Hello,

We are a sheet-metal and welding shop that supplies volunteer medical units directly. They need a small tracked robot, driven by radio, that takes stores forward and brings a casualty back on a stretcher trailer, so that no bearer has to walk the route. We expect to build 150 a year.

The trailer carries one casualty of up to 120 kg and 1.9 m, while the robot carries 80 kg of stores. Without the trailer it takes 200 kg. Two 600 x 400 mm crates must fit. Bearers are tired, so the surface under the casualty's back and legs should be no higher than 400 mm.

Fully laden, it must climb 12 degrees of grass, hold on 20 degrees with the power off, reach 6 km/h and cover 15 km on a charge. Drive power is 3 kW at 48 V, to suit the units' chargers. It works in mud, rain and frost, and is hosed down afterwards. It needs 100 mm of clearance under the hull.

The coupled train has to pass a 1 m gateway and stand in a 5 m lorry bed, no higher than 1.5 m with its aerials. Empty, it should weigh less than 250 kg. The units' other trailers have 50 mm ball couplings, and the robot must tow those too.

The driver is often out of sight of the machine. Anyone beside it must be able to stop it, and a dead machine must roll when pushed. Tracks are tensioned and wheels changed in the field with ordinary spanners.

Price matters a great deal, because some machines will not come back. We can pay for two simple moulds at most, and assembly is done by fitters with hand tools.

Regards

# The design

**What the route asks of the machine**

1. **Design mass.** I estimate 185 kg empty. With 200 kg of load that is 385 kg, but I size for 410 kg, because welded machines grow. The trailer's share is 38 kg plus the casualty.

2. **Pull.** Grass costs about a tenth of the weight in rolling resistance. At 12 degrees: 410 x 9.81 x (0.208 + 0.098) = 1,230 N.

3. **Bumps.** With 200 kg in the basket the tractor weighs about 372 kg. Balanced over a log on one pair of wheels, each takes about 1,825 N. The trailer is checked at 3 g.

**Where the casualty lies**

4. **A trailer, not the tractor's back.** The closed hull's lid is already 421 mm up, so a bed on it fails the 400 mm limit. The trailer's flat bed is 361 mm up, and its lying length is about 2.1 m including the raised head panel.

5. **One axle, no springs.** Seventeen webbing strips across the bed and four at the head are the suspension. A sheet bed would be simpler, but would pass every bump to the casualty. I estimate 35 mm of sag, and 55 mm at 3 g. The middle cross tube is cranked to stay clear. Each strip end is sewn round an aluminium keeper, so the webbing doesn't hang on its rivet hole.

6. **Drawbar.** The axle is 2,145 mm behind the ball, which leaves about 540 N on the ball. At the frame, 445 mm back, that is 240 Nm. The 50 x 40 x 2 tube sees 240,000 / 4,190 = 57 MPa, or 172 MPa at 3 g. The same 445 mm lets the trailer swing 90 degrees: the basket's side posts reach 393 mm from the centre line.

**Moving 410 kg over grass**

7. **Tracks.** Two 150 mm belts with 660 mm on the ground carry the 372 kg tractor at 18 kPa. Six wheels of the same width, each with 100 mm of contact, would press at 41 kPa. Track centres are 670 mm apart, about the contact length, which keeps skid turns possible. A turn on the spot takes about 720 N a track at a friction of 0.6.

8. **One motor a side.** Steering then needs no clutch or differential. The sprocket's pitch radius is 95.5 mm, so the climb takes 1,230 / 2 x 0.0955 = 59 Nm each. A 4.8 Nm motor through a 5:1 planetary gearbox and a 12:36 chain gives 4.8 x 15 x 0.9 = 65 Nm. The chain alone would give about 13 Nm. Peak is 110 Nm, or 1,150 N a track, which covers the skid turn for short periods. At 3,000 rpm the speed is 7.2 km/h.

9. **Brakes on the motor tails.** There the ratio works for them: 6 x 15 = 90 Nm a sprocket, or 1,885 N in all. Holding 410 kg on 20 degrees takes 1,376 N. A twist-lock handle at the rear releases both by cable.

10. **Drive shaft.** It is 30 mm 42CrMo4 in two 6206 bearings, 80 mm apart, in a flanged aluminium housing. The cartridge is built on the bench and screws in from outside.

11. **Road wheels.** Three a side turn on overhung axles. Ribs inside, and doublers or the idler's rail outside, spread the axle moment over the 2.5 mm wall. Each wheel has two nylon discs with moulded-on tyres, and the belt's lugs run between them. At 1,800 discs a year, one nylon mould and one rubber mould pay.

12. **Tension from outside.** The idler slides 55 mm in a rail on the closed wall. One M12 bolt clamps it. An M16 nut at the outer guard and an M6 screw beside the wall move both ends of its axle, because either alone would cock it.

**A shut hull under an open basket**

13. **Hull.** A 2 mm belly and deck sheet close between 2.5 mm sides, all S355. Lid, nose and rear plate seat on nut heads 2 mm high, which squeeze their 3 mm foam by a third. Open vents would cool the motors but admit mud, so a fan moves the heat to the walls instead.

14. **Basket.** Two beams straddle the hull on ten M10 bolts. Three sides fold down; each is held by corner pins.

15. **Mast.** It stands in the middle of the basket, with front and rear cameras above the load. A mast at one end would leave a longer floor, but put the load in one camera's view. Here a crate stands across each bay: 668 mm is clear between the sides.

**Bought parts and wiring**

- Bought: motors, gearboxes, brakes, chains, belts, battery, controllers, radio, bearings, coupler, tow ball, trailer tyres and rims.
- The 48 V, 60 Ah battery stands between two bulkheads, with controllers behind and motors in front. Motor cables pass through grommets.
- The rear stop button cuts the contactor and lets the brakes close.
- A coiled lead inside the mast has a plug at each end.

**Making**

- Hull, brackets and covers: laser-cut and folded, with the hull welded.
- Basket and trailer frames: sawn tube, welded.
- Axles, hubs, shafts and spacers: turned.
- Sprocket stars: 30 mm polyethylene, routed, on steel sleeves that take the bolt load.
- Webbing: die-cut and sewn.

**Assembly and service**

1. Weld and paint the hull; set its nuts; fit the fan.
2. Fit drive cartridges, fixed axles, motors, chains and chain guards.
3. Fit idlers, wheels and sprockets; lay on the tracks with the idlers forward; fit the outer guards and tension.
4. Fit electronics, rear plate and battery, then nose, lid and mast.
5. Lower the basket over the mast, then fit the mast head.
6. Weld the trailer, rivet on its bed, fit the wheels and couple it.

In the field, a track comes off once its idler is forward. The battery charges in place.

**Check against the brief**

The model doesn't yet have the changes required below before release: it still has the weaker bed and head rails, the shorter tracks, the single stop button and the tension screw that an ordinary spanner can't reach.

- Casualty 120 kg: to be tested. At 3 g I estimate 320 MPa in the bed rails against a yield of 355, and the section at the rivet holes just reaches yield. Under a person that is too little: before release the bed rails, and the head rails cut from the same tube, need 1.5 times the section modulus, for 355 / 1.5 = 237 MPa.
- Casualty 1.9 m: met, about 2.1 m.
- Stores 80 kg, or 200 kg alone: to be tested. With 200 kg a dead stop reaches about 0.5 g, and the tractor noses over at 0.39 g, so the controller ramps down first. A power cut or the stop button closes the brakes at once, which remains a risk at speed. Before release the tracks must be lengthened forward, with their rear end left in place, until a dead stop can't tip it, even with a lone full crate ahead of the mast, where it stands in front of the first axle.
- Two crates: met. The mast rules out long loads.
- Bed below 400 mm: met, 361 mm. The side handles stand up to 458 mm.
- Climb 12 degrees: met on torque. Grip of about 0.42 is to be tested.
- Hold 20 degrees: met on brake torque; grip and balance to be tested. Nosing over at 0.39 g means that, with 200 kg in the basket, it tips forward at about 21 degrees when it faces downhill. That margin is too small; the longer tracks must widen it.
- 6 km/h: met, 7.2 km/h.
- 3 kW at 48 V: met as a rating. The shut hull can't shed the heat of a whole charge at 3 kW.
- 15 km: to be tested. 402 N at 80% efficiency is 140 Wh/km; 90% of 2,880 Wh gives 18 km.
- Clearance 100 mm: met, 110 mm under the hull. The wheel guards beside it reach down to 47 mm.
- 1 m gateway: met with the gates shut, 880 mm.
- 5 m bed: met, 4.10 m.
- 1.5 m height: met, 1.32 m.
- Under 250 kg: met by estimate, to be weighed.
- 50 mm couplings: met on the ball's size. It stands 540 mm up, so towing the other trailers is to be tested.
- Mud, frost and hosing: to be tested.
- Driving out of sight: cameras fitted; radio reach to be tested.
- Stopping from beside it: missed at the front and on both sides. The one button is on the rear plate, right of the hitch, where a hand from the right must pass behind the running track and into the trailer's swing. Before release three more, at the front and on each side, must be wired in series with it.
- Pushing when dead: brake release fitted, to be tested.
- Spanner work on tracks and wheels: missed at the tension screw, the rest to be tested. The M6 tension screw needs a socket on a slim extension, which must be leaned slightly to clear the track's edge. Before release its head must come within reach of an ordinary spanner. Reaching the battery means removing mast head, basket and lid.
- Two moulds: met.
- Price: not costed.

design.py (build123d, millimetres) builds the pieces and their assembly, and ends with product, the parts list, where each made piece names the folder of its shop programs. Its other words: bodies: what moves as one, the first standing still; joins: how the copies of a body hold; joints: a tree, each at 0 in the pose drawn; stops: copies that meet at the end of a range; couples: gears, screws, belts and cables; rolls: how it runs on the floor; cables: drawn only; order: each copy with the way it comes from, and how far; show: about six seconds of the product at work; along: threaded on before the wire is fixed; bends: pressed aside as the other moves; carries: the load of its use; yearly: how many are made in a year; spec: the ratings, loads, sizes and flows of such a product; drives: what moves each axis; tools: tool points with their payload. Part 1 of 5:

FILE: design.py
"""Tracked casualty evacuation robot with stretcher trailer. X runs rearward from the hull's rear plate, Y to the right, Z up from the ground."""

from collections import namedtuple
from functools import cache
from itertools import pairwise
from math import acos, asin, atan2, cos, degrees, hypot, pi, radians, sin, sqrt, tan, tau

from build123d import *


Tube = namedtuple("Tube", "w h wall length start end", defaults=((0, 0), (0, 0)))  # start, end: the saw's (mitre, bevel)
SIDES = (-1, 1)  # left, right
CLEAR = {3: 3.4, 4: 4.5, 5: 5.5, 6: 6.6, 8: 9, 10: 11, 12: 13, 20: 21, 22: 22.5}  # clearance holes
CLINCH_HOLE = {4: 5.4, 5: 6.4, 6: 8.7}
RIVET_NUT = {6: (9, 13, 17), 8: (11, 16, 22)}  # closed-end: body and hole, head, length beyond the grip
STACK_HOLE = 11.5  # in the upper of two sheets that one M8 rivet nut grips
WELD_NUT_HOLE = {8: 10.5, 10: 12.5}  # DIN 929
BEND_R = {1.5: 2, 2: 2, 2.5: 3, 3: 3, 5: 6}  # inside radius by thickness
EDGE_BREAK = 0.3  # on the cut edges that a hand meets

# ---- Hull
HULL_Y = 245
SIDE_T, SKIN_T = 2.5, 2
INNER_Y = HULL_Y - SIDE_T
BELLY_Z, DECK_Z = 110, 416
FLOOR_Z = BELLY_Z + SKIN_T
GAP, GASKET_T, COVER_T = 2, 3, 3  # the covers seat on the rivet nuts' heads, which leaves the foam squeezed by a third
LID_Z = DECK_Z + GAP + COVER_T
REAR_X, BROW_X, NOSE_X = -(GAP + COVER_T), -945, -1170
NOSE_ANGLE = 32
NOSE_LENGTH = (BROW_X - NOSE_X) / cos(radians(NOSE_ANGLE))
NOSE_Z = DECK_Z - NOSE_LENGTH * sin(radians(NOSE_ANGLE))
CHIN_Z, CHIN_X, HEEL_X, HEEL_Z = 165, -1095, -55, 170  # the belly's two chamfers
HULL_CORNERS = [(REAR_X, HEEL_Z), (REAR_X, DECK_Z), (BROW_X, DECK_Z), (NOSE_X, NOSE_Z), (NOSE_X, CHIN_Z), (CHIN_X, BELLY_Z), (HEEL_X, BELLY_Z)]
NOSE_SEAM, HEEL_SEAM = (NOSE_X, NOSE_Z - 16), ((REAR_X + HEEL_X) / 2, (HEEL_Z + BELLY_Z) / 2)
COVER_Y, WINDOW_Y, SCREW_Y = HULL_Y - 1, 208, 224
LID_WINDOW, NOSE_WINDOW, REAR_WINDOW = (-902, -48), (50, 215), (222, 368)
LID_ROWS = [-30 - 178 * k for k in range(6)]
LID_SCREWS = [(x, s * SCREW_Y) for x in LID_ROWS for s in SIDES] + [(x, s * SCREW_Y / 3) for x in (LID_ROWS[0], LID_ROWS[-1]) for s in SIDES]
NOSE_SCREWS = [(u, k * SCREW_Y / 3) for u in (28, 237) for k in (-3, -1, 1, 3)]  # down the slope, across
FRONT_BOLTS = [(0, 240)] + [(s * y, z) for y, z in ((110, 188), (220, 218)) for s in SIDES]  # they plug the fixing points for front attachments
REAR_PLATE_Z, REAR_ROWS = 178, (200, 295, 390)
LOW_SCREWS = [(s * y, z) for y, z in ((SCREW_Y, REAR_ROWS[0]), (28, REAR_ROWS[0]), (SCREW_Y, REAR_ROWS[1])) for s in SIDES]  # the lower two rows
TOP_SCREWS = [(s * y, REAR_ROWS[2]) for y in (SCREW_Y, 28) for s in SIDES]
REAR_SCREWS = LOW_SCREWS + TOP_SCREWS
VENT_AT, WHIP_AT = (-510, 115), (-105, 125)
DRAIN_RISE = 21  # up the rear chamfer
ISOLATOR_AT, FUSE_AT, STOP_AT = (120, 320), (120, 255), (180, 340)  # in the open, right of the hitch
SOCKET_AT, RELEASE_AT, RELEASE_TRAVEL = (0, 260), (0, 335), 15  # between the hitch gussets

# ---- Hitch: 50 mm ball to ISO 1103
BALL_X, BALL_Z, BALL_D, BALL_NECK, BALL_SHANK = 60, 540, 50, 29, 36
SHELF_T, SHELF_LENGTH, SHELF_ROOT_Y, SHELF_Y = 5, 110, 120, 100
HAT_T, HAT_Z, HAT_Y, HAT_FOOT_Y, HAT_LENGTH = 5, 490, 55, 96, 80
HAT_BOLTS = [(x, s * 80) for x in (-22, 22) for s in SIDES]
GUSSET_T, GUSSET_Y, GUSSET_DROP = 3, 62, 215
HITCH_BEAM_T, HITCH_BEAM_LEG = 2.5, 40

# ---- Running gear
TRACK_Y, TRACK_WIDTH, BELT_T, CLEATS = 335, 150, 10, 51
CLEAT_WIDTH, CLEAT_HEIGHT, STUD_HEIGHT = 18, 8, 4
LUG_HEIGHT, LUG_ROOT, LUG_FLANK, LUG_NOSE_R, LUG_WIDTH = 22, 32, 30, 5, 26  # the lugs are a 30 degree rack of 50 pitch, whose pitch line is the belt's cord layer
LUG_PLAY, LUG_TIP_ROOM, POCKET_R, TOOTH_EDGE_R = 0.3, 2, 8, 1.5  # in the sprocket's pockets
WHEEL_R, RIM_R, TYRE_WIDTH, GROOVE = 125, 113, 30, 30
WHEEL_X = (-830, -470, -170)
WHEEL_Z = WHEEL_R + BELT_T + CLEAT_HEIGHT + STUD_HEIGHT
SPROCKET_X, SPROCKET_Z, SPROCKET_R, SPROCKET_TEETH = -1080, 215, 90.5, 12
SPROCKET_DISC_T, SPROCKET_PCD, SPROCKET_BOSS, SPROCKET_BORE = 20, 64, 44, 44.2
SPROCKET_HOLE, SPROCKET_SLEEVE_WALL, SPROCKET_WIDTH = 13, 2, GROOVE + 2 * SPROCKET_DISC_T  # the sleeves round its bolts
SAG_R = 2000  # the top run comes down on the second wheel
B6204, B6205, B6206 = (20, 47, 14), (25, 52, 15), (30, 62, 16)  # ISO 15: bore, outside, width
HUB_HALF, HUB_D, HUB_COLLAR, LIP_T = 45, 58, 70, 4
LIP_SEAL_T, LIP_SEAL_ROOM = 7, 8  # DIN 3760
HUB_LIP = HUB_HALF - LIP_SEAL_ROOM
HUB_BEARINGS = (-34, HUB_LIP - LIP_T - B6204[2])
DISC_WALL, DISC_DEPTH, DISC_BOSS, DISC_RIBS, DISC_RIB_HEIGHT, DISC_CHAMFER = 3.5, 29, 24, 20, 23, 0.8
RIM_KEY_HEIGHT, RIM_KEY_WIDTH = 4, 2.6  # a rib round the rim, over which the tyre is moulded
DISC_CLIP = (55, 2.15, 2)  # DIN 471 58: groove's diameter and width, clip's thickness
DOUBLER_T, DOUBLER_LENGTH, DOUBLER_HEIGHT = 6, 80, 58
COLLAR_D, COLLAR_LENGTH, COLLAR_FLATS, SEAL_SEAT = 36, 12, 30, 25
GUARD_Y, GUARD_T, GUARD_R, GUARD_BAR = 404, 3, 100, 66
AXLE_TAIL, AXLE_END = 216, GUARD_Y - 0.5  # short of the guard, so that its bolt (40 Nm) clamps spacers and inner rings
TRAVEL = (-40, 15)  # of the idler; right forward, the belt is slack enough for its lugs to pass over a wheel
IDLER_RAIL, IDLER_RAIL_T = (125, 50, 25), 5  # channel U 50 x 25
PILOT_D, PILOT_SLOT, IDLER_FLANGE_D, SLIDE_NUT = 19.7, 20, 50, (40, 38, 15)
SLIDE_Y = HULL_Y + IDLER_RAIL[2]
DRAW_D, DRAW_LENGTH, DRAW_THREAD, DRAW_DROP, DRAW_PLATE_T = 6, 80, 15, 12, 4  # the screw that draws the idler axle's inner end back; it passes under the slide bolt
DRAW_X, DRAW_Y = WHEEL_X[2] + (sum(TRAVEL) + IDLER_RAIL[0]) / 2, SLIDE_Y - IDLER_RAIL_T - SLIDE_NUT[2] / 2
WALL_RIB_T, WALL_RIB_DEPTH, WALL_RIB_TIP = 4, 18, 7
WALL_RIB_X = [x + s * half for x, half in ((WHEEL_X[0], 28), (WHEEL_X[1], 28), (WHEEL_X[2] + sum(TRAVEL) / 2, 45)) for s in SIDES]
BLOCK, BLOCK_LENGTH, FRONT_BLOCK_X, REAR_BLOCK_X = 30, 48, -422, -245
SLEEVE_D, SLEEVE_BORE, SLEEVE_LENGTH, ROD_LENGTH = 22, 17, 65, 150
ROD_Y, TENSION_NUT_X = GUARD_Y + GUARD_T + BLOCK / 2, FRONT_BLOCK_X + BLOCK_LENGTH + SLEEVE_LENGTH

# ---- Drives; places along the shafts are distances from the centre line
HOUSING_IN, HOUSING_OUT, HOUSING_D, SPIGOT_D, FLANGE_D, FLANGE_T, HOUSING_PCD = 178, 290, 76, 80, 125, 12, 105
DRIVE_BEARINGS = (HOUSING_IN + LIP_T, HOUSING_IN + LIP_T + 80)
RING_D, RING_T, RING_CHAMFER = 140, 8, 1
NOSE_RIB_X = SPROCKET_X + (RING_D + WALL_RIB_T) / 2
O_RING_Y, O_RING_GROOVE = INNER_Y - RING_T / 2, 3.15
SHAFT_IN, SHAFT_OUT, SHAFT_COLLAR = 134, 355, DRIVE_BEARINGS[1] + B6206[2]
STACK_Y = TRACK_Y - GROOVE / 2 - SPROCKET_DISC_T
HUB_Y = STACK_Y - 9
KEY, KEY_DEPTH, KEYS_Y = (8, 7, 28), 4, (152, 322)  # DIN 6885 A
END_WASHER_D, PINION_WASHER_D, END_WASHER_T = 40, 30, 4
CHAIN_Y, CHAIN_PITCH, ROLLER_D, TOOTH_T = 165, 12.7, 8.5, 7.2  # ISO 606 08B-1
PINION_TEETH, CHAIN_WHEEL_TEETH, CHAIN_LINKS, GEAR_RATIO = 12, 36, (50, 72), 5
BRACKET_Y, BRACKET_T, BRACKET_WIDTH, BRACKET_TOP, BRACKET_FOOT, BRACKET_SLOT_Y, CHAIN_TAKE_UP = 130, 5, 182, 50, 44, 29, 5
GEARBOX_LENGTH, GEARBOX_PILOT, GEARBOX_PCD, PINION_Y = 70, 60, 76, 141
MOTOR_LENGTH, MOTOR_D, MOTOR_FLANGE, MOTOR_BOLTS = 135, 100, 110, 92
FINS, FIN_T, FIN_PITCH, FIN_DEPTH, FIN_START = 9, 2, 6, 10, 20
TAIL_Y = BRACKET_Y - GEARBOX_LENGTH - MOTOR_LENGTH - BRACKET_T
BRAKE_D, BRAKE_LENGTH, BRAKE_PCD, BRAKE_GLAND, GLAND_HEIGHT = 88, 40, 74, -30, 10
LEVER_R, LEVER_ANGLE, LEVER_Z, LEVER_D = 85, -30, -30, 8  # the brake's hand release
SHEATH_D, SHEATH_STOP_HEAD, SHEATH_SEAT = 5, 12, 3
BED_WIDTH, BED_HEIGHT, BED_T = 40, 20, 2  # the channel of motor beds, belly ribs and plate rails
BED_X, BED_Y, BED_LENGTH, BED_SPAN = -8, (BRACKET_Y + BRACKET_T - BRACKET_SLOT_Y, TAIL_Y + BRACKET_SLOT_Y), 170, 136
BED_BOLTS = [(s * BED_SPAN / 2, 0) for s in SIDES]
FAN_X, FAN_RISE, FAN, FAN_T, FAN_BORE, FAN_SCREWS = -1052, 80, 120, 25, 115, 105
CHAIN_GUARD_X, CHAIN_GUARD_Z, CHAIN_GUARD_LENGTH, CHAIN_GUARD_WIDTH, THIN_T = -900, 305, 320, 92, 1.5
GUARD_STUDS, GUARD_NOTCH = [(s * 137, 15) for s in SIDES], 228
STUD_LENGTH, STUD_FLANGE, STUD_FLANGE_T = 10, 6.5, 1  # ISO 13918 PT M5

# ---- Battery and electrics
BULKHEAD_X, BULKHEAD_FLANGE = (-680, -376), 30
BATTERY, PAD_T, PAD_GAP = (300, 380, 215), 5, 3.5  # the straps press the battery into its foam pads
BATTERY_X, BATTERY_Z = sum(BULKHEAD_X) / 2, FLOOR_Z + BED_HEIGHT + PAD_GAP
BATTERY_TOP = BATTERY_Z + BATTERY[2]
STRAP_Y, STRAP_SCREW = 110, 19
GROMMET_Y, GROMMET_Z, GROMMET_HOLE = 216, (240, 290), 25
PLATE_X, PLATE_SIZE, PLATE_T = -192, (300, 400), 3
PLATE_Z = FLOOR_Z + BED_HEIGHT  # screwed straight to its rails, which lead the controllers' heat into the belly
MOUNT_X, MOUNT_Y = 120, 87
Unit = namedtuple("Unit", "places size screws posts")  # on the electronics plate; posts: terminals on top, (x, y, d)
FOOT_T, POST_HEIGHT = 4, 10
CONTROLLER = Unit([(-58, -148), (-58, 148)], (152, 90, 46), [(x, y) for x in (-82, 82) for y in (-35, 35)], [(55, 0, 22), (-15, 0, 14), (15, 0, 14), (-55, -22, 10), (-55, 22, 10)])  # phases, plus, minus, two signal plugs
CONTACTOR = Unit([(-108, 0)], (56, 56, 66), [(0, -36), (0, 36)], [(-14, -14, 14), (14, 14, 14), (14, -16, 8)])
FUSE = Unit([(-18, -62)], (86, 34, 34), [(-50, 0), (50, 0)], [(-26, 0, 14), (26, 0, 14)])
BUSBAR = Unit([(-8, 0), (-8, 62)], (96, 24, 22), [(-55, 0), (55, 0)], [(-36, 0, 14), (-12, 0, 14), (12, 0, 14), (36, 0, 14)])
RESISTOR = Unit([(72, 0)], (16, 50, 16), [(0, -31), (0, 31)], [(0, -18, 6), (0, 18, 6)])
RECEIVER = Unit([(120, 0)], (40, 60, 20), [(0, -36), (0, 36)], [(0, -18, 8), (0, 18, 8)])
CONVERTER = Unit([(89, 146)], (90, 76, 32), [(-51, 0), (51, 0)], [(-28, -18, 10), (-28, 18, 10), (28, 0, 10)])
UNITS = (CONTROLLER, CONTACTOR, FUSE, BUSBAR, RESISTOR, RECEIVER, CONVERTER)
UNIT_SCREWS = [(x + u, y + v) for unit in UNITS for x, y in unit.places for u, v in unit.screws]
BOARD_AT, BOARD, BOARD_T, STANDOFF = (92, -144), (100, 100), 1.6, 10
BOARD_HOLES = [(x, y) for x in (-45, 45) for y in (-45, 45)]
BOARD_PLUGS = {"supply": (-30, 42), "stop": (-10, 42), "coil": (10, 42), "receiver": (30, 42), "left brake": (-30, -42), "right brake": (-10, -42), "left drive": (8, -42), "right drive": (30, -42),
               "mast": (-43, 0), "battery": (-44, -15), "fan": (-44, -29)}

# ---- Basket
BASKET_X, BASKET_HALF, BASKET_Y, BASKET_Z = -716, 662, 365, 427  # the floor frame's middle, outside and underside
FRAME = 20
FRAME_SIDE = Tube(FRAME, FRAME, 1.5, 2 * BASKET_HALF - FRAME, (45, 0), (-45, 0))
FRAME_END = Tube(FRAME, FRAME, 1.5, 2 * BASKET_Y - FRAME, (45, 0), (-45, 0))
DECK_SLATS, DECK_SLAT_WIDTH = [218 * (k - 2.5) for k in range(6)], 56
BEAM_T, BEAM_FLANGE, BEAM_Z, BEAM_TAPER_X, BEAM_TAIL_Z = 2, 28, 357, -1040, 315
BEAM_Y = HULL_Y + 0.5  # play for the coats and the welding, so that the basket drops over the hull
BEAM_BOLTS = [(-960 + 285 * k, 380) for k in range(4)] + [(-55, 337)]
HINGE_D, HINGE_Z, HINGE_BORE, HINGE_HOLE = 20, BASKET_Z + 4, 13.5, 8.5
POST_WIDTH, POST_T, POST_IN, POST_OUT, POST_EAR = 45, 2, HINGE_D / 2 - 0.3, 16, 18
SIDE_LEAN, MIDDLE_LEAN = 8, 7  # the side gates lean in; the front gate's middle post stands on the floor frame and leans out
PIVOT_D, PIVOT_WALL, PIVOT_LENGTH = 13, 2, POST_WIDTH - 2 * POST_T  # a sleeve that the hinge bolt clamps in the post, and that turns in the boss
HINGE_LENGTH = PIVOT_LENGTH - 1.2
SIDE_POSTS, END_POSTS = (-550, 0, 550), (-300, 0, 300)
RAIL_D, SIDE_WALL, END_WALL, RAIL_OUT, RAIL_RISE = 20, 2, 1.5, 3, 231  # from the hinge
SIDE_RISE = (RAIL_RISE - RAIL_OUT * sin(radians(SIDE_LEAN))) / cos(radians(SIDE_LEAN))
RAIL_X, RAIL_Y = BASKET_HALF + HINGE_D / 2 + RAIL_OUT, BASKET_Y + HINGE_D / 2 + RAIL_OUT * cos(radians(SIDE_LEAN)) - SIDE_RISE * sin(radians(SIDE_LEAN))
SIDE_RAIL_LENGTH, END_RAIL_LENGTH = 2 * (RAIL_X - 14), 2 * (BASKET_Y + 3)
WIRE_D, WIRE_R, LOOP_IN, LOOP_RISE = 6, 9, 9, (80, 155)
SIDE_LOOP_LENGTH, END_LOOP_LENGTH = 1304, 728
PIN_IN, PIN_RISE, PIN_LEGS, PIN_HOLE = 45, 17.5, (75, 40), 7
CLIP_Z, CLIP_D, CLIP_HOLE, CLIP_TRAVEL = -15, 1.6, 2, 20  # an R-clip under the rail

# ---- Mast
MAST_X, MAST_D, MAST_WALL, MAST_TOP = BASKET_X, 45, 2, 885
MAST_FOOT, MAST_FOOT_T, MAST_BOLTS = 116, 5, 80
BACKING, BACKING_T, MAST_Z = (200, 300), 5, LID_Z + GAP  # the foot stands on its nuts' heads, so that the tube drains
MAST_CAP, MAST_CAP_T, MAST_CAP_PCD, MAST_WAY = 104, 5, 84, 38
MAST_LENGTH = MAST_TOP - MAST_CAP_T - MAST_Z - MAST_FOOT_T
RIB_WIDTH, RIB_HEIGHT, RIB_T = 34, 54, 3
HEAD, HEAD_WALL, HEAD_T = (110, 120, 100), 4, 2
HEAD_Z = MAST_TOP + HEAD[2] / 2
HEAD_SPACER_D = 8
HEAD_SPACERS = [(s * (HEAD[1] / 2 - HEAD_WALL - HEAD_SPACER_D / 2), t * (HEAD[2] / 2 - HEAD_WALL - HEAD_SPACER_D / 2)) for s in SIDES for t in SIDES]
WINDOW, PANE_T, PANE_LAP = (30, 36), 3, 6
TRAY_Z, TRAY_LENGTH, TRAY_SCREW_X, TRAY_SCREW_Z, TRAY_NOTCH, CAMERA_X = -26, 96, 35, -8, (-34, -28), 32
TRAY_SCREWS = [(s * CAMERA_X, t * 8) for s in SIDES for t in SIDES] + [(0, t * 22) for t in SIDES]
CROSS_Y, ARM_WIDTH, ARM_DEPTH = 250, 46, 16
ARM_GUSSET_Y, ARM_GUSSET_DEPTH, ARM_WELD_GAP = 110, 28, 0.3  # the gap to the box
CROSS_SCREWS = [(x, y) for x in (-40, 40) for y in (-35, 35)]
CLOVER_Y, ROD_ANTENNA_Y, PUCK_Y, COAX_Z, COAX_HOLE = -190, 25, 148, 31, 8

# ---- Trailer, measured from the ball's centre
YAW, SWING = -27, 90
TUBE, BED_HALF, BED_Z, TAIL_X, TAIL_CORNER = 30, 328, -187, 2630, 75
TOP_Z, TOP_X, SLOPE = 12, 475, 30
KNEE_X = TOP_X + (TOP_Z - BED_Z) / tan(radians(SLOPE))
BED_AXIS_Y, BED_AXIS_Z, KNEE_AXIS_X = BED_HALF - TUBE / 2, BED_Z - TUBE / 2, KNEE_X - TUBE / 2 * tan(radians(SLOPE / 2))
CORNER_RUN = TAIL_CORNER - TUBE / 2 * (1 - tan(radians(22.5)))
CROSS_X, DRAWBAR_X = (830, 1700), 120
COPE = 3  # the drawbar's end saddles on the top tube's corners, which shuts the weld's root gap
DRAWBAR = Tube(50, 40, 2, TOP_X - TUBE - DRAWBAR_X + COPE)
TOP_TUBE, TOP_CAP_T = Tube(TUBE, DRAWBAR.h, 4, 2 * BED_HALF), 3  # it takes the drawbar's moment to the head rails in torsion; its wall
TOP_VENT_D, TOP_VENT_X = 3, TOP_TUBE.length / 4  # in its underside
HEAD_RAIL = Tube(TUBE, TUBE, 3, (KNEE_AXIS_X - TOP_X) / cos(radians(SLOPE)), (0, -SLOPE), (0, -SLOPE / 2))  # the tubes' walls
BED_RAILS = [Tube(TUBE, TUBE, HEAD_RAIL.wall, TAIL_X - TUBE / 2 - CORNER_RUN - KNEE_AXIS_X, (0, SLOPE / 2), (s * 22.5, 0)) for s in SIDES]
CORNER_TUBE = Tube(TUBE, TUBE, 1.5, CORNER_RUN * sqrt(2), (22.5, 0), (-22.5, 0))
TAIL_TUBE = CORNER_TUBE._replace(length=2 * (BED_AXIS_Y - CORNER_RUN))
CROSS_TUBE = Tube(DRAWBAR.w, TUBE, 1.5, 2 * BED_HALF)
RAIL_DOUBLER = (CROSS_X[1] - CROSS_X[0] - CROSS_TUBE.w, 12, 6)  # flat bar under each bed rail, from cross tube to cross tube
CRANK_DROP, CRANK_ANGLE, CRANK_R, CRANK_END = 42, 20, 180, 64  # the middle cross tube dips under the casualty
HANDLE_X, HANDLE_HALF, HANDLE_KNEE, HANDLE_RUN, HANDLE = 1348, 215, 69, 53, 25
HANDLE_POST = Tube(HANDLE, HANDLE, 1.5, HANDLE_KNEE, (0, 0), (-22.5, 0))
HANDLE_BRACE = Tube(HANDLE, HANDLE, 1.5, HANDLE_RUN * sqrt(2), (22.5, 0), (-22.5, 0))
HANDLE_BAR = HANDLE_BRACE._replace(length=2 * (HANDLE_HALF - HANDLE_RUN))
STRIP_T, STRIP_LENGTH, STRIP_WIDTH, HEAD_STRIP_WIDTH, STRIP_PITCH, RIVET_HOLE = 2, 655, 52, 66, 104, 6.5
KEEPER_WIDTH, KEEPER_T, SEAM_LENGTH, SEAM_RAMP = 25, 4, 80, 20  # each end of a strip is sewn into a loop round a flat bar
STRIP_TOP = 2 * STRIP_T + KEEPER_T
STRIP_X = [865 + STRIP_PITCH * k for k in range(17)]
SPREADER_X, SPREADER_DROP = STRIP_X[3] + STRIP_PITCH / 2, 75  # holds the rails apart against the strips' pull
SPREADER_LEG = Tube(HANDLE, HANDLE, 1.5, SPREADER_DROP / sin(radians(SLOPE)), (0, -SLOPE), (0, -SLOPE / 2))
SPREADER_BAR = Tube(HANDLE, HANDLE, 1.5, 2 * (BED_HALF - TUBE - SPREADER_DROP / tan(radians(SLOPE))), (0, SLOPE / 2), (0, -SLOPE / 2))
HEAD_STRIPS = [55 + 87 * k for k in range(4)]  # down the slope
SHIELD_AT, SHIELD_LENGTH, SHIELD_RIVETS = 204, 364, (-160, 0, 160)  # under the head rails; its rivets
TYRE_R, TYRE_SECTION, WHEEL_Y, AXLE_X = 190, 86, 386, 2145  # 3.50-8
AXLE_Z = TYRE_R - BALL_Z
AXLE_D, AXLE_WALL, AXLE_Y, HANGER_T, HANGER_WIDTH, SPINDLE_WASHER_T = 32, 2.5, 318, 3, 160, 5
TRAILER_BEARINGS, TRAILER_HUB, RIM_PCD, RIM_BOLTS, RIM_T = (346, 386), (334, 432), 140, 5, 1.5  # the bearings
TRAILER_HUB_D = 60
GUARD_TOP, GUARD_FLAT, GUARD_HALF, GUARD_KNEE, MUDGUARD_WIDTH, SKIRT = -136, 60, 187, -183, 112, 13
SKIRT_GAPS = ((32, 4), (4, 4), (4, 32))  # at the ends of each facet; the long ones clear the stubs
STUB = Tube(TUBE, TUBE, 1.5, MUDGUARD_WIDTH - 3)
COUPLER_BOLTS, COUPLER_END, COUPLER_T, LATCH_TRAVEL = (150, 205), 240, 3, 10
CRUSH_D = 18  # sleeves through the drawbar
Strap = namedtuple("Strap", "strip foot shoulder rise knee_r shoulder_r buckle")  # the strip that it is sewn on; half widths; the buckle's distance up one side (0: on top)
STRAPS = [Strap(3, 305, 140, 228, 20, 200, 110), Strap(7, 275, 135, 140, 12, 110, 54), Strap(12, 205, 210, 110, 20, 65, 0)]  # chest, hips, shins
STRAP_T, STRAP_WIDTH, BUCKLE = 1.5, 48, (44, 56, 12)


# ================================================================ sketches and frames that many pieces use

BASE = (Align.CENTER, Align.CENTER, Align.MIN)
TOP = (Align.CENTER, Align.CENTER, Align.MAX)
FLIP = Rot(180, 0, 0)


def outline(corners, plane=Plane.XY):
    """A polygon; a third number rounds that corner."""
    with BuildSketch(plane) as sketch:
        Polygon(*[corner[:2] for corner in corners], align=None)
        for x, y, radius in (corner for corner in corners if len(corner) == 3):
            fillet(sketch.vertices().sort_by_distance((x, y, 0))[0], radius)
    return sketch.sketch


def strip(points, t, plane):
    """The section of a bent sheet: one face follows the points, and the metal lies to their left."""
    lefts = [Vector(a[1] - b[1], b[0] - a[0]).normalized() for a, b in pairwise(points)]
    near, far = [], []
    for point, a, b in zip(points, lefts[:1] + lefts, lefts + lefts[-1:]):
        other, turn = Vector(point) + (a + b) * (t / (1 + a.dot(b))), a.cross(b).Z
        near.append(point if a is b else (*point, BEND_R[t] + t * (turn > 0)))
        far.append((other.X, other.Y) if a is b else (other.X, other.Y, BEND_R[t] + t * (turn < 0)))
    return outline(near + far[::-1], plane)


def channel(width, depth, t, plane):
    """A channel whose back lies at height 0 and whose legs hang down."""
    return strip([(width / 2, -depth), (width / 2, 0), (-width / 2, 0), (-width / 2, -depth)], t, plane)


def half_section(points):
    """Radii and heights, to be revolved about Z."""
    return outline(points, Plane.XZ)


def ring_section(bore, outside, z0, z1, edge):
    a, b = bore / 2, outside / 2
    return half_section([(a + edge, z0), (b - edge, z0), (b, z0 + edge), (b, z1 - edge), (b - edge, z1), (a + edge, z1), (a, z1 - edge), (a, z0 + edge)])


def circle_of(d, count, start=0):
    return [(d / 2 * cos(radians(start) + tau * k / count), d / 2 * sin(radians(start) + tau * k / count)) for k in range(count)]


def square_of(side):
    return [(s * side / 2, t * side / 2) for s in SIDES for t in SIDES]


def runs(wheels):
    """The straight runs of a belt that goes anticlockwise round wheels (x, y, r): heading and length after each wheel."""
    pairs = [(b[0] - a[0], b[1] - a[1], b[2] - a[2]) for a, b in zip(wheels, wheels[1:] + wheels[:1])]
    return [(atan2(dy, dx) - asin(dr / hypot(dx, dy)), sqrt(dx * dx + dy * dy - dr * dr)) for dx, dy, dr in pairs]


def wraps(wheels):
    """For each wheel: the heading at which the belt arrives, the angle through which it turns, and the straight that follows."""
    straights = runs(wheels)
    return [(a, (b - a) % tau - tau * (wheel[2] < 0), length) for wheel, (a, _), (b, length) in zip(wheels, straights[-1:] + straights, straights)]


def belt_length(wheels):
    return sum(wheel[2] * turn + length for wheel, (_, turn, length) in zip(wheels, wraps(wheels)))


def rim_point(wheel, heading, out=0):
    return wheel[0] + (wheel[2] + out) * sin(heading), wheel[1] - (wheel[2] + out) * cos(heading)


def stations(wheels, count):
    """Even places round the belt, from the front of the first wheel on; X lies along the belt and Y inward."""
    total, places = belt_length(wheels), []
    for k in range(count):
        s = (wheels[0][2] * ((1.5 * pi - wraps(wheels)[0][0]) % tau) + total * k / count) % total
        for wheel, (heading, turn, length) in zip(wheels, wraps(wheels)):
            arc = wheel[2] * turn
            if s <= arc + length:
                heading += min(s, arc) / wheel[2]
                places.append(Pos(*rim_point(wheel, heading)) * Rot(0, 0, degrees(heading)) * Pos(max(s - arc, 0), 0))
                break
            s -= arc + length
    return places


def band(wheels, thickness, z):
    """The side view of a belt, at height z."""
    with BuildSketch(Plane.XY.offset(z)) as sketch:
        for out, mode in ((thickness / 2, Mode.ADD), (-thickness / 2, Mode.SUBTRACT)):
            with BuildLine():
                for wheel, following, (heading, turn, _) in zip(wheels, wheels[1:] + wheels[:1], wraps(wheels)):
                    ThreePointArc(*[rim_point(wheel, heading + turn * f, out) for f in (0, 0.5, 1)])
                    Line(rim_point(wheel, heading + turn, out), rim_point(following, heading + turn, out))
            make_face(mode=mode)
    return sketch.sketch


def chain_wheels(span):
    return [(0, 0, CHAIN_WHEEL_TEETH * CHAIN_PITCH / tau), (span, 0, PINION_TEETH * CHAIN_PITCH / tau)]


def chain_span(links):
    """The distance between the shafts at which a chain of so many links is taut."""
    span = links * CHAIN_PITCH / 4
    for _ in range(8):
        span += (links * CHAIN_PITCH - belt_length(chain_wheels(span))) / 2
    return span


def frame(origin, z_dir, x_dir=(1, 0, 0)):
    return Location(Plane(origin, x_dir=x_dir, z_dir=z_dir))


def outward(side, x, z):
    """On the centre plane, with Z pointing out of that side."""
    return frame((x, 0, z), (0, side, 0))


def up(z):
    return Pos(0, 0, z)


MOTOR_X = [SPROCKET_X + chain_span(links) for links in CHAIN_LINKS]
NOSE = frame((BROW_X, 0, DECK_Z), (-sin(radians(NOSE_ANGLE)), 0, cos(radians(NOSE_ANGLE))), (-cos(radians(NOSE_ANGLE)), 0, -sin(radians(NOSE_ANGLE))))
REAR = frame((REAR_X, 0, 0), (1, 0, 0), (0, 1, 0))
FRONT = frame((NOSE_X, 0, 0), (-1, 0, 0), (0, -1, 0))
DECK = up(DECK_Z)
DRAIN = Pos(HEEL_X, 0, BELLY_Z) * Rot(0, -degrees(atan2(HEEL_Z - BELLY_Z, REAR_X - HEEL_X)), 0) * Pos(DRAIN_RISE, 0, 0) * FLIP
DRIVES = [outward(s, SPROCKET_X, SPROCKET_Z) for s in SIDES]
MOTORS = [outward(s, x, SPROCKET_Z) for s, x in zip(SIDES, MOTOR_X)]
MOTOR_FEET = [Pos(x, 0, FLOOR_Z + BED_HEIGHT) * Rot(0, 0, 90 - 90 * s) for s, x in zip(SIDES, MOTOR_X)]  # Y points toward the chain
BEDS = [Pos(x + BED_X, s * y, FLOOR_Z + BED_HEIGHT) for s, x in zip(SIDES, MOTOR_X) for y in BED_Y]
FAN_AT = frame((FAN_X + SKIN_T, 0, FLOOR_Z + FAN_RISE), (1, 0, 0), (0, 1, 0))
WHEELS = [outward(s, x, WHEEL_Z) for s in SIDES for x in WHEEL_X]
IDLERS = WHEELS[2::3]
FIXED_AXLES = [at for k, at in enumerate(WHEELS) if k % 3 < 2]
RODS = [frame((0, s * ROD_Y, WHEEL_Z), (1, 0, 0), (0, 1, 0)) for s in SIDES]
DRAWS = [frame((DRAW_X, s * DRAW_Y, WHEEL_Z - DRAW_DROP), (1, 0, 0), (0, 1, 0)) for s in SIDES]
CHAIN_GUARDS = [Pos(CHAIN_GUARD_X, s * INNER_Y, CHAIN_GUARD_Z) * Rot(0, 0, 90 + 90 * s) for s in SIDES]
BULKHEADS = [Pos(BULKHEAD_X[0], 0, 0), Pos(BULKHEAD_X[1], 0, 0) * Rot(0, 0, 180)]
PLATE = Pos(PLATE_X, 0, PLATE_Z)
HAT = Pos(BALL_X, 0, DECK_Z)
BASKET = Pos(BASKET_X, 0, 0)
GATES = [BASKET * Rot(0, 0, turn) * Pos(0, -half - HINGE_D / 2, HINGE_Z) * Rot(-lean, 0, 0)
         for turn, half, lean in ((0, BASKET_Y, SIDE_LEAN), (180, BASKET_Y, SIDE_LEAN), (270, BASKET_HALF, 0), (90, BASKET_HALF, 0))]  # left, right, front, rear: X along the hinge, Y inward
HINGES = [gate * Pos(x, 0, 0) for gate, posts in zip(GATES, (SIDE_POSTS, SIDE_POSTS, END_POSTS[::2])) for x in posts]
MIDDLE_POST = Pos(0, -RAIL_OUT, RAIL_RISE) * Rot(MIDDLE_LEAN, 0, 0) * up(-RAIL_RISE)  # in its gate
REAR_POSTS = [GATES[3] * Pos(x, 0, 0) for x in END_POSTS]
PINS = [BASKET * frame((e * (RAIL_X - PIN_IN), s * RAIL_Y, HINGE_Z + RAIL_RISE), (0, 0, 1), (e, -s, 0)) for e in SIDES for s in SIDES]
MAST = Pos(MAST_X, 0, 0)
HEAD_AT = MAST * up(HEAD_Z)
HEAD_ENDS = [HEAD_AT * frame((s * HEAD[0] / 2, 0, 0), (s, 0, 0), (0, 1, 0)) for s in SIDES]
CROSS = HEAD_AT * up(HEAD[2] / 2 + HEAD_T)
TRAILER = Pos(BALL_X, 0, BALL_Z) * Rot(0, 0, YAW)
INCLINE = TRAILER * Pos(TOP_X, 0, TOP_Z) * Rot(0, SLOPE, 0)
HEAD_RAIL_START = Pos(TUBE / 2 * tan(radians(SLOPE)), 0, -TUBE / 2)
HANDLES = [TRAILER * frame((HANDLE_X, s * (BED_HALF + HANDLE / 2), BED_Z - TUBE), (0, -1, 0)) for s in SIDES]
HANDLE_ENDS = [at * Rot(0, turn, 0) for at in HANDLES for turn in (0, 180)]
TRAILER_WHEELS = [TRAILER * outward(s, AXLE_X, AXLE_Z) for s in SIDES]
MUDGUARDS = [TRAILER * Pos(AXLE_X, s * BED_HALF, 0) * Rot(0, 0, 90 - 90 * s) for s in SIDES]
STUBS = [at * Pos(e * (GUARD_HALF - THIN_T - TUBE / 2), 0, BED_AXIS_Z) * Rot(0, 0, 90) for at in MUDGUARDS for e in SIDES]
TOP_TUBE_AT = TRAILER * Pos(TOP_X - TUBE / 2, -BED_HALF, TOP_Z - TOP_TUBE.h / 2) * Rot(0, 0, 90)
DRAWBAR_AT = TRAILER * Pos(DRAWBAR_X, 0, TOP_Z - DRAWBAR.h / 2)
SHIELD = INCLINE * Pos(SHIELD_AT, 0, -TUBE) * FLIP
CROSS_TUBES = [TRAILER * Pos(x, -BED_HALF, BED_AXIS_Z - TUBE) * Rot(0, 0, 90) for x in CROSS_X]
SPREADER = TRAILER * Pos(SPREADER_X, 0, BED_AXIS_Z)
STRIPS = [TRAILER * Pos(x, 0, BED_Z) for x in STRIP_X] + [INCLINE * Pos(u, 0, 0) for u in HEAD_STRIPS]
TO_X = Rot(0, 90, 0)  # turns Z on to X


# ================================================================ hull

def make_hull_side():
    with BuildPart() as side:
        extrude(outline([(*corner, BEND_R[SKIN_T] + SKIN_T) for corner in HULL_CORNERS]), SIDE_T, dir=(0, 0, 1))
        with Locations((SPROCKET_X, SPROCKET_Z)):
            Hole(SPIGOT_D / 2 + 0.5)
            with Locations(circle_of(HOUSING_PCD, 6)):
                Hole(CLEAR[8] / 2)
        with Locations([(x, WHEEL_Z) for x in WHEEL_X[:2]]):
            Hole(CLEAR[20] / 2)
        with Locations(BEAM_BOLTS):
            Hole(WELD_NUT_HOLE[10] / 2)
    return side.part


def make_belly():
    with BuildPart() as belly:
        extrude(strip([NOSE_SEAM, *HULL_CORNERS[4:], HEEL_SEAM], SKIN_T, Plane.XZ), INNER_Y, both=True)
        with Locations(DRAIN):
            Hole(WELD_NUT_HOLE[10] / 2, 2 * SKIN_T)
        with Locations([FRONT * Pos(*bolt) for bolt in FRONT_BOLTS]):
            Hole(WELD_NUT_HOLE[8] / 2, 2 * SKIN_T)
    return belly.part


def window(span, place, across=False):
    """The opening under a cover."""
    with BuildSketch(Plane(place)) as sketch:
        with Locations(Rot(0, 0, 90 * across) * Pos(sum(span) / 2, 0)):
            RectangleRounded(span[1] - span[0], 2 * WINDOW_Y, 20)
    return sketch.sketch


def make_deck_frame():
    """Rear wall, deck and nose slope in one sheet, with an opening under each cover."""
    with BuildPart() as deck:
        extrude(strip([HEEL_SEAM, *HULL_CORNERS[:4], NOSE_SEAM], SKIN_T, Plane.XZ), INNER_Y, both=True)
        for place, span, screws, d in ((DECK, LID_WINDOW, LID_SCREWS, 6), (NOSE, NOSE_WINDOW, NOSE_SCREWS, 8), (REAR, REAR_WINDOW, REAR_SCREWS, 8)):
            extrude(window(span, place, place is REAR), 2 * SKIN_T, both=True, mode=Mode.SUBTRACT)
            with Locations([place * Pos(*screw) for screw in screws]):
                Hole(RIVET_NUT[d][0] / 2, 2 * SKIN_T)
        with Locations([REAR * Pos(*screw) for screw in TOP_SCREWS]):
            Hole(STACK_HOLE / 2, 2 * SKIN_T)
    return deck.part


def cover_sketch(span, screws, hole, across=False):
    with BuildSketch() as sketch:
        with Locations(Rot(0, 0, 90 * across) * Pos(sum(span) / 2, 0)):
            RectangleRounded(span[1] - span[0], 2 * COVER_Y, 4)
        with Locations(screws):
            Circle(hole / 2, mode=Mode.SUBTRACT)
    return sketch.sketch


def make_lid():
    with BuildPart() as lid:
        extrude(cover_sketch((BROW_X, 0), LID_SCREWS, CLEAR[6]), COVER_T)
        with Locations((MAST_X, 0)):
            Hole(CLEAR[12] / 2)
            with Locations(square_of(MAST_BOLTS)):
                Hole(STACK_HOLE / 2)
        with Locations(VENT_AT, WHIP_AT):
            Hole(CLEAR[12] / 2)
    return lid.part


def make_nose_plate():
    with BuildPart() as plate:
        extrude(cover_sketch((0, NOSE_LENGTH), NOSE_SCREWS, CLEAR[8]), COVER_T)
    return plate.part


def make_rear_plate():
    with BuildPart() as plate:
        extrude(cover_sketch((REAR_PLATE_Z, DECK_Z), REAR_SCREWS, CLEAR[8], True), COVER_T)
        with Locations(ISOLATOR_AT, FUSE_AT, SOCKET_AT, RELEASE_AT, STOP_AT):
            Hole(CLEAR[22] / 2)  # IEC 60947-5-1 panel hole
    return plate.part


def gasket(span, opening, screws, d, across=False):
    """Closed-cell EPDM, at its free thickness."""
    with BuildPart() as seal:
        extrude(cover_sketch(span, screws, RIVET_NUT[d][1] + 1, across), GASKET_T)
        extrude(window(opening, Pos(), across), GASKET_T, mode=Mode.SUBTRACT)
    return seal.part


def make_lid_gasket():
    return gasket((BROW_X + 2, REAR_X - 4), LID_WINDOW, LID_SCREWS, 6)


def make_nose_gasket():
    return gasket((2, NOSE_LENGTH - 2), NOSE_WINDOW, NOSE_SCREWS, 8)


def make_rear_gasket():
    return gasket((REAR_PLATE_Z, DECK_Z - 4), REAR_WINDOW, REAR_SCREWS, 8, True)


def make_bulkhead():
    with BuildPart() as bulkhead:
        extrude(strip([(0, FLOOR_Z), (0, BATTERY_TOP), (-BULKHEAD_FLANGE, BATTERY_TOP)], SKIN_T, Plane.XZ), INNER_Y, both=True)
        with BuildSketch(Plane.YZ):
            with Locations((0, (FLOOR_Z + BATTERY_TOP) / 2)):
                RectangleRounded(360, 180, 30)
            with Locations([(s * GROMMET_Y, z) for s in SIDES for z in GROMMET_Z]):
                Circle(GROMMET_HOLE / 2)
            with Locations([(s * INNER_Y, FLOOR_Z) for s in SIDES]):
                Circle(12)  # clears the hull's seam, and drains
        extrude(amount=-SKIN_T, mode=Mode.SUBTRACT)
        with Locations([(-STRAP_SCREW, s * STRAP_Y, BATTERY_TOP) for s in SIDES]):
            Hole(CLINCH_HOLE[6] / 2, 2 * SKIN_T)
    return bulkhead.part


def wall_rib(height):
    """Takes the moment of an overhung axle from the wall; its clipped corners clear the hull's seams."""
    with BuildPart() as rib:
        extrude(outline([(4, 0), (WALL_RIB_DEPTH, 0), (WALL_RIB_DEPTH, 75), (WALL_RIB_TIP, height), (3, height), (0, height - 3), (0, 4)]), WALL_RIB_T / 2, both=True)
    return rib.part


def make_wall_rib():
    return wall_rib(DECK_Z - SKIN_T - FLOOR_Z)


def make_nose_rib():
    return wall_rib(260)


def make_hitch_beam():
    """Behind the rear plate's top screws: it leads the trailer's pull to the hull's sides."""
    back, low = REAR_X - SKIN_T, REAR_WINDOW[1]
    with BuildPart() as beam:
        extrude(strip([(back - HITCH_BEAM_LEG, low), (back, low), (back, DECK_Z - SKIN_T - BEND_R[SKIN_T])], HITCH_BEAM_T, Plane.XZ), INNER_Y, both=True)
        with Locations([REAR * Pos(*screw) for screw in TOP_SCREWS]):
            Hole(RIVET_NUT[8][0] / 2, 4 * SKIN_T)
    return beam.part


def make_axle_doubler():
    with BuildPart() as doubler:
        with BuildSketch():
            RectangleRounded(DOUBLER_LENGTH, DOUBLER_HEIGHT, 12)
        extrude(amount=DOUBLER_T)
        Hole(B6204[0] / 2)
    return doubler.part


def make_idler_rail():
    """Its legs are welded to the closed wall. The slot guides the idler axle's pilot and ends its travel; the slide nut runs inside."""
    length, height, depth = IDLER_RAIL
    with BuildPart() as rail:
        Box(length, height, depth, align=BASE)
        with Locations(up(IDLER_RAIL_T)):
            Box(length, height - 2 * IDLER_RAIL_T, depth, align=BASE, mode=Mode.SUBTRACT)
        with BuildSketch():
            SlotCenterToCenter(TRAVEL[1] - TRAVEL[0], PILOT_SLOT)
        extrude(amount=IDLER_RAIL_T, mode=Mode.SUBTRACT)
    return rail.part


def make_draw_plate():
    """Closes the idler rail's rear end, and bears the draw screw's head."""
    _, height, depth = IDLER_RAIL
    with BuildPart() as plate:
        with Locations((0, DRAW_DROP)):
            Box(depth, height, DRAW_PLATE_T, align=BASE)
        Hole(CLEAR[DRAW_D] / 2)
    return plate.part


def make_drive_ring():
    with BuildPart() as ring:
        Cylinder(RING_D / 2, RING_T, align=BASE)
        Hole(SPIGOT_D / 2)
        chamfer(ring.edges().group_by(Axis.Z)[-1].sort_by(SortBy.RADIUS)[0], RING_CHAMFER)  # leads the O-ring in
        with Locations(circle_of(HOUSING_PCD, 6)):
            Hole(8 / 2)
    return ring.part


def floor_channel(length, holes=(), d=0):
    with BuildPart() as rib:
        extrude(channel(BED_WIDTH, BED_HEIGHT, BED_T, Plane.YZ), length / 2, both=True)
        if holes:
            with Locations(holes):
                Hole(d / 2)
    return rib.part


def make_motor_bed():
    return floor_channel(BED_LENGTH, BED_BOLTS, WELD_NUT_HOLE[8])


def make_plate_rail():
    return floor_channel(2 * MOUNT_X + 30, [(s * MOUNT_X, 0) for s in SIDES], CLINCH_HOLE[6])


def make_belly_rib():
    """From bulkhead to bulkhead: stiffens the belly, and holds the battery clear of a dent."""
    return floor_channel(BULKHEAD_X[1] - BULKHEAD_X[0])


def make_fan_bracket():
    half = FAN / 2 + 3
    with BuildPart() as bracket:
        extrude(strip([(0, FAN_RISE + half), (0, 0), (20, 0)], SKIN_T, Plane.XZ), half, both=True)
        with Locations(up(FAN_RISE) * TO_X):
            Hole(FAN_BORE / 2)
            with Locations(square_of(FAN_SCREWS)):
                Hole(CLINCH_HOLE[4] / 2)
    return bracket.part


def make_battery_stop():
    with BuildPart() as stop:
        extrude(channel(80, 20, SKIN_T, Plane.XY), BED_HEIGHT + 28, dir=(0, 0, 1))
    return stop.part


def make_battery_pad():
    with BuildPart() as pad:
        with BuildSketch():
            RectangleRounded(BATTERY[0] - 20, 30, 10)
        extrude(amount=PAD_T)
    return pad.part


def make_battery_strap():
    span = BULKHEAD_X[1] - BULKHEAD_X[0] + 2 * STRAP_SCREW
    with BuildPart() as strap:
        with BuildSketch():
            RectangleRounded(span + 24, 40, 6)
        extrude(amount=COVER_T)
        with GridLocations(span, 0, 2, 1):
            Hole(CLEAR[6] / 2)
    return strap.part


def make_electronics_plate():
    with BuildPart() as plate:
        with BuildSketch():
            RectangleRounded(*PLATE_SIZE, 10)
        extrude(amount=PLATE_T)
        with GridLocations(2 * MOUNT_X, 2 * MOUNT_Y, 2, 2):
            Hole(CLEAR[6] / 2)
        with Locations(UNIT_SCREWS):
            Hole(CLINCH_HOLE[4] / 2)
        with Locations(BOARD_AT), Locations(BOARD_HOLES):
            Hole(4.2 / 2)
    return plate.part


def make_control_board():
    with BuildPart() as board:
        with BuildSketch():
            Rectangle(*BOARD)
        extrude(amount=BOARD_T)
        with Locations(BOARD_HOLES):
            Hole(3.2 / 2)
    return board.part


# ================================================================ hitch

def make_hitch_shelf():
    with BuildPart() as shelf:
        extrude(outline([(0, -SHELF_ROOT_Y), (SHELF_LENGTH, -SHELF_Y, 10), (SHELF_LENGTH, SHELF_Y, 10), (0, SHELF_ROOT_Y)]), SHELF_T, dir=(0, 0, 1))
        with Locations((BALL_X, 0)), Locations(HAT_BOLTS):
            Hole(CLEAR[10] / 2)
    return shelf.part

def make_hitch_gusset():
    with BuildPart() as gusset:
        extrude(outline([(0, 0), (0, -GUSSET_DROP), (15, -GUSSET_DROP, 5), (SHELF_LENGTH - 10, -25, 30), (SHELF_LENGTH - 10, 0)]), GUSSET_T, dir=(0, 0, 1))
    return gusset.part


def make_hitch_hat():
    rise = HAT_Z - DECK_Z
    with BuildPart() as hat:
        extrude(strip([(-HAT_FOOT_Y, 0), (HAT_T - HAT_Y, 0), (HAT_T - HAT_Y, rise - HAT_T), (HAT_Y - HAT_T, rise - HAT_T), (HAT_Y - HAT_T, 0), (HAT_FOOT_Y, 0)], HAT_T, Plane.YZ), HAT_LENGTH / 2, both=True)
        Hole(CLEAR[20] / 2)
        with Locations(HAT_BOLTS):
            Hole(CLEAR[10] / 2)
    return hat.part


# ================================================================ road wheels and guards

def axle_nose(collar, d):
    """What both axles share, from the collar's inner face out: collar, seal seat and the seat of two 6204 bearings."""
    r, seat, shoulder = d / 2, B6204[0] / 2 + 0.003, TRACK_Y + HUB_BEARINGS[0]
    return [(r - 0.5, collar), (r, collar + 0.5), (r, collar + COLLAR_LENGTH - 1), (r - 1, collar + COLLAR_LENGTH), (SEAL_SEAT / 2, collar + COLLAR_LENGTH), (SEAL_SEAT / 2, shoulder - 1.5),
            (SEAL_SEAT / 2 - 0.5, shoulder), (seat, shoulder), (seat, AXLE_END - 1), (seat - 1, AXLE_END)]


WHEEL_AXLE = [(6.5, AXLE_TAIL), (8, AXLE_TAIL + 1.5), (8, INNER_Y - 1), (6.5, INNER_Y - 1), (6.5, INNER_Y + 3), (9.47, INNER_Y + 3), (9.97, INNER_Y + 3.5), (9.97, HULL_Y + DOUBLER_T), *axle_nose(HULL_Y + DOUBLER_T, COLLAR_D)]  # M16 tail
PILOT_END = SLIDE_Y - IDLER_RAIL_T + 1
IDLER_AXLE = [(PILOT_D / 2 - 0.5, PILOT_END), (PILOT_D / 2, PILOT_END + 0.5), (PILOT_D / 2, SLIDE_Y), *axle_nose(SLIDE_Y, IDLER_FLANGE_D)]
END_THREAD, END_DRILL = 24, 31  # depths of the tapped holes in shaft ends


def tapped_end(d, core):
    """A blind tapped hole below Z = 0, with its drilled run-out."""
    return [(0, 0), (d / 2, 0), (d / 2, -END_THREAD), (core / 2, -END_THREAD), (core / 2, -END_DRILL), (0, -END_DRILL - core / 2 * tan(radians(20)))]


def make_wheel_axle():
    with BuildPart() as stub:
        revolve(half_section([(0, AXLE_TAIL), *WHEEL_AXLE, (0, AXLE_END)]), Axis.Z)
        revolve(half_section([(r, AXLE_END + z) for r, z in tapped_end(12, 10.2)]), Axis.Z, mode=Mode.SUBTRACT)
        with Locations([(s * (COLLAR_FLATS / 2 + 5), 0, HULL_Y + DOUBLER_T) for s in SIDES]):
            Box(10, COLLAR_D, COLLAR_LENGTH, align=BASE, mode=Mode.SUBTRACT)  # spanner flats
    return stub.part


def make_idler_axle():
    """Hollow: the bolt in the middle of the guard (60 Nm) runs through it into the slide nut, and clamps its flange on the rail."""
    with BuildPart() as stub:
        revolve(half_section([(0, PILOT_END), *IDLER_AXLE, (0, AXLE_END)]), Axis.Z)
        with Locations(up(AXLE_END)):
            Hole(CLEAR[12] / 2)
    return stub.part


def rounded_plate(size, corner):
    with BuildPart() as plate:
        with BuildSketch():
            RectangleRounded(*size[:2], corner)
        extrude(amount=size[2])
    return plate.part


def make_slide_nut():
    length, _, t = SLIDE_NUT
    with BuildPart() as nut:
        Box(*SLIDE_NUT)
        with Locations(up(t / 2), FLIP * up(t / 2)):
            CounterSinkHole(12 / 2, CLEAR[12] / 2, counter_sink_angle=90)
        with Locations(frame((-length / 2, DRAW_DROP, 0), (-1, 0, 0), (0, 1, 0))):
            CounterBoreHole(DRAW_D / 2, CLEAR[DRAW_D] / 2, length - DRAW_THREAD)
    return nut.part


CLIP_GROOVES = {47: (49.5, 1.85, 1.75), 52: (55, 2.15, 2), 62: (65, 2.15, 2)}  # DIN 472: groove's diameter and width, clip's thickness
HUB_SEAT = HUB_D / 2 + 0.04  # pressed into the wheel discs
HUB_OUTSIDE = [(HUB_SEAT - 1, -HUB_HALF), (HUB_SEAT, 2 - HUB_HALF), (HUB_SEAT, -GROOVE / 2), (HUB_COLLAR / 2 - 0.5, -GROOVE / 2), (HUB_COLLAR / 2, 0.5 - GROOVE / 2)]
HUB_OUTSIDE += [(r, -z) for r, z in HUB_OUTSIDE[::-1]]
TIGHT = 0.01  # off the radius of a bearing's bore: N7
HUB_BORE_R = B6204[1] / 2 - TIGHT
HUB_BORE = [(HUB_BORE_R + 0.5, -HUB_HALF), (HUB_BORE_R, 1 - HUB_HALF), (HUB_BORE_R, HUB_LIP - LIP_T), (20, HUB_LIP - LIP_T), (20, HUB_LIP), (HUB_BORE_R, HUB_LIP), (HUB_BORE_R, HUB_HALF - 1), (HUB_BORE_R + 0.5, HUB_HALF)]  # a seal at each end


def make_wheel_hub():
    d, width, _ = CLIP_GROOVES[B6204[1]]
    with BuildPart() as hub:
        revolve(half_section(HUB_OUTSIDE + HUB_BORE[::-1]), Axis.Z)
        with Locations(up(HUB_BEARINGS[0])):
            Cylinder(d / 2, width, align=TOP, mode=Mode.SUBTRACT)
        with BuildSketch(Plane.XZ):
            with Locations([(DISC_CLIP[0] / 2, s * (GROOVE / 2 + DISC_BOSS + DISC_CLIP[1] / 2)) for s in SIDES]):
                Rectangle(5, DISC_CLIP[1], align=(Align.MIN, Align.CENTER))  # circlips hold the discs against the side thrust of the lugs
        revolve(axis=Axis.Z, mode=Mode.SUBTRACT)
    return hub.part


DRAFT = tan(radians(1))
RIM_EDGE_R = RIM_R - DISC_DEPTH / 2 * DRAFT
TYRE_SEAT = [(RIM_EDGE_R, 0), (RIM_R, (DISC_DEPTH - RIM_KEY_WIDTH) / 2, 1.5), (RIM_R + RIM_KEY_HEIGHT, (DISC_DEPTH - RIM_KEY_WIDTH) / 2, 1)]
TYRE_SEAT += [(r, DISC_DEPTH - z, *rest) for r, z, *rest in TYRE_SEAT[::-1]]


def make_wheel_disc():
    """Its flat back guides the track's lugs; the ribs face away from them."""
    w, h, bore = DISC_WALL, DISC_DEPTH, HUB_D / 2
    with BuildPart() as disc:
        revolve(half_section([(bore + DISC_CHAMFER, 0), *TYRE_SEAT, (RIM_R - w + h * DRAFT / 2, h), (RIM_R - w - h * DRAFT / 2, w, 1.5),
                              (bore + w, w, 1.5), (bore + w - DISC_BOSS * DRAFT, DISC_BOSS), (bore, DISC_BOSS), (bore, DISC_CHAMFER)]), Axis.Z)
        rib = outline([(-1.3, 1), (1.3, 1), (0.9, DISC_RIB_HEIGHT), (-0.9, DISC_RIB_HEIGHT)], Plane.YZ.offset(bore + 2))
        with PolarLocations(0, DISC_RIBS, 180 / DISC_RIBS):
            add(extrude(rib, RIM_R - bore - 4, dir=(1, 0, 0), mode=Mode.PRIVATE))
        fillet([root for root in disc.edges(Select.NEW) if root.center().Z < DISC_RIB_HEIGHT - 1], 1)
    return disc.part


def make_road_tyre():
    """Vulcanised on the primed rim of its disc, whose rib keys it both ways."""
    with BuildPart() as tyre:
        revolve(half_section([(WHEEL_R, 0, 4), (WHEEL_R, TYRE_WIDTH, 6), (RIM_R, TYRE_WIDTH), *TYRE_SEAT[::-1]]), Axis.Z)
    return tyre.part


Spacer = namedtuple("Spacer", "bore outside length")
WHEEL_SPACER = Spacer(20.4, 26, HUB_BEARINGS[1] - HUB_BEARINGS[0] - B6204[2])
GUARD_SPACER = Spacer(20.4, 26, GUARD_Y - TRACK_Y - HUB_BEARINGS[1] - B6204[2])
DRIVE_SPACER = Spacer(30.4, 37, DRIVE_BEARINGS[1] - DRIVE_BEARINGS[0] - B6206[2])
CHAIN_SPACER = Spacer(30.4, 37, DRIVE_BEARINGS[0] - CHAIN_Y - TOOTH_T / 2)
TRAILER_SPACER = Spacer(25.4, 32, TRAILER_BEARINGS[1] - TRAILER_BEARINGS[0] - B6205[2])


def spacer(size):
    with BuildPart() as bush:
        revolve(ring_section(size.bore, size.outside, 0, size.length, 0.5), Axis.Z)
    return bush.part


def make_wheel_spacer():
    return spacer(WHEEL_SPACER)


def make_guard_spacer():
    return spacer(GUARD_SPACER)


def make_drive_spacer():
    return spacer(DRIVE_SPACER)


def make_chain_spacer():
    return spacer(CHAIN_SPACER)


def make_trailer_spacer():
    return spacer(TRAILER_SPACER)
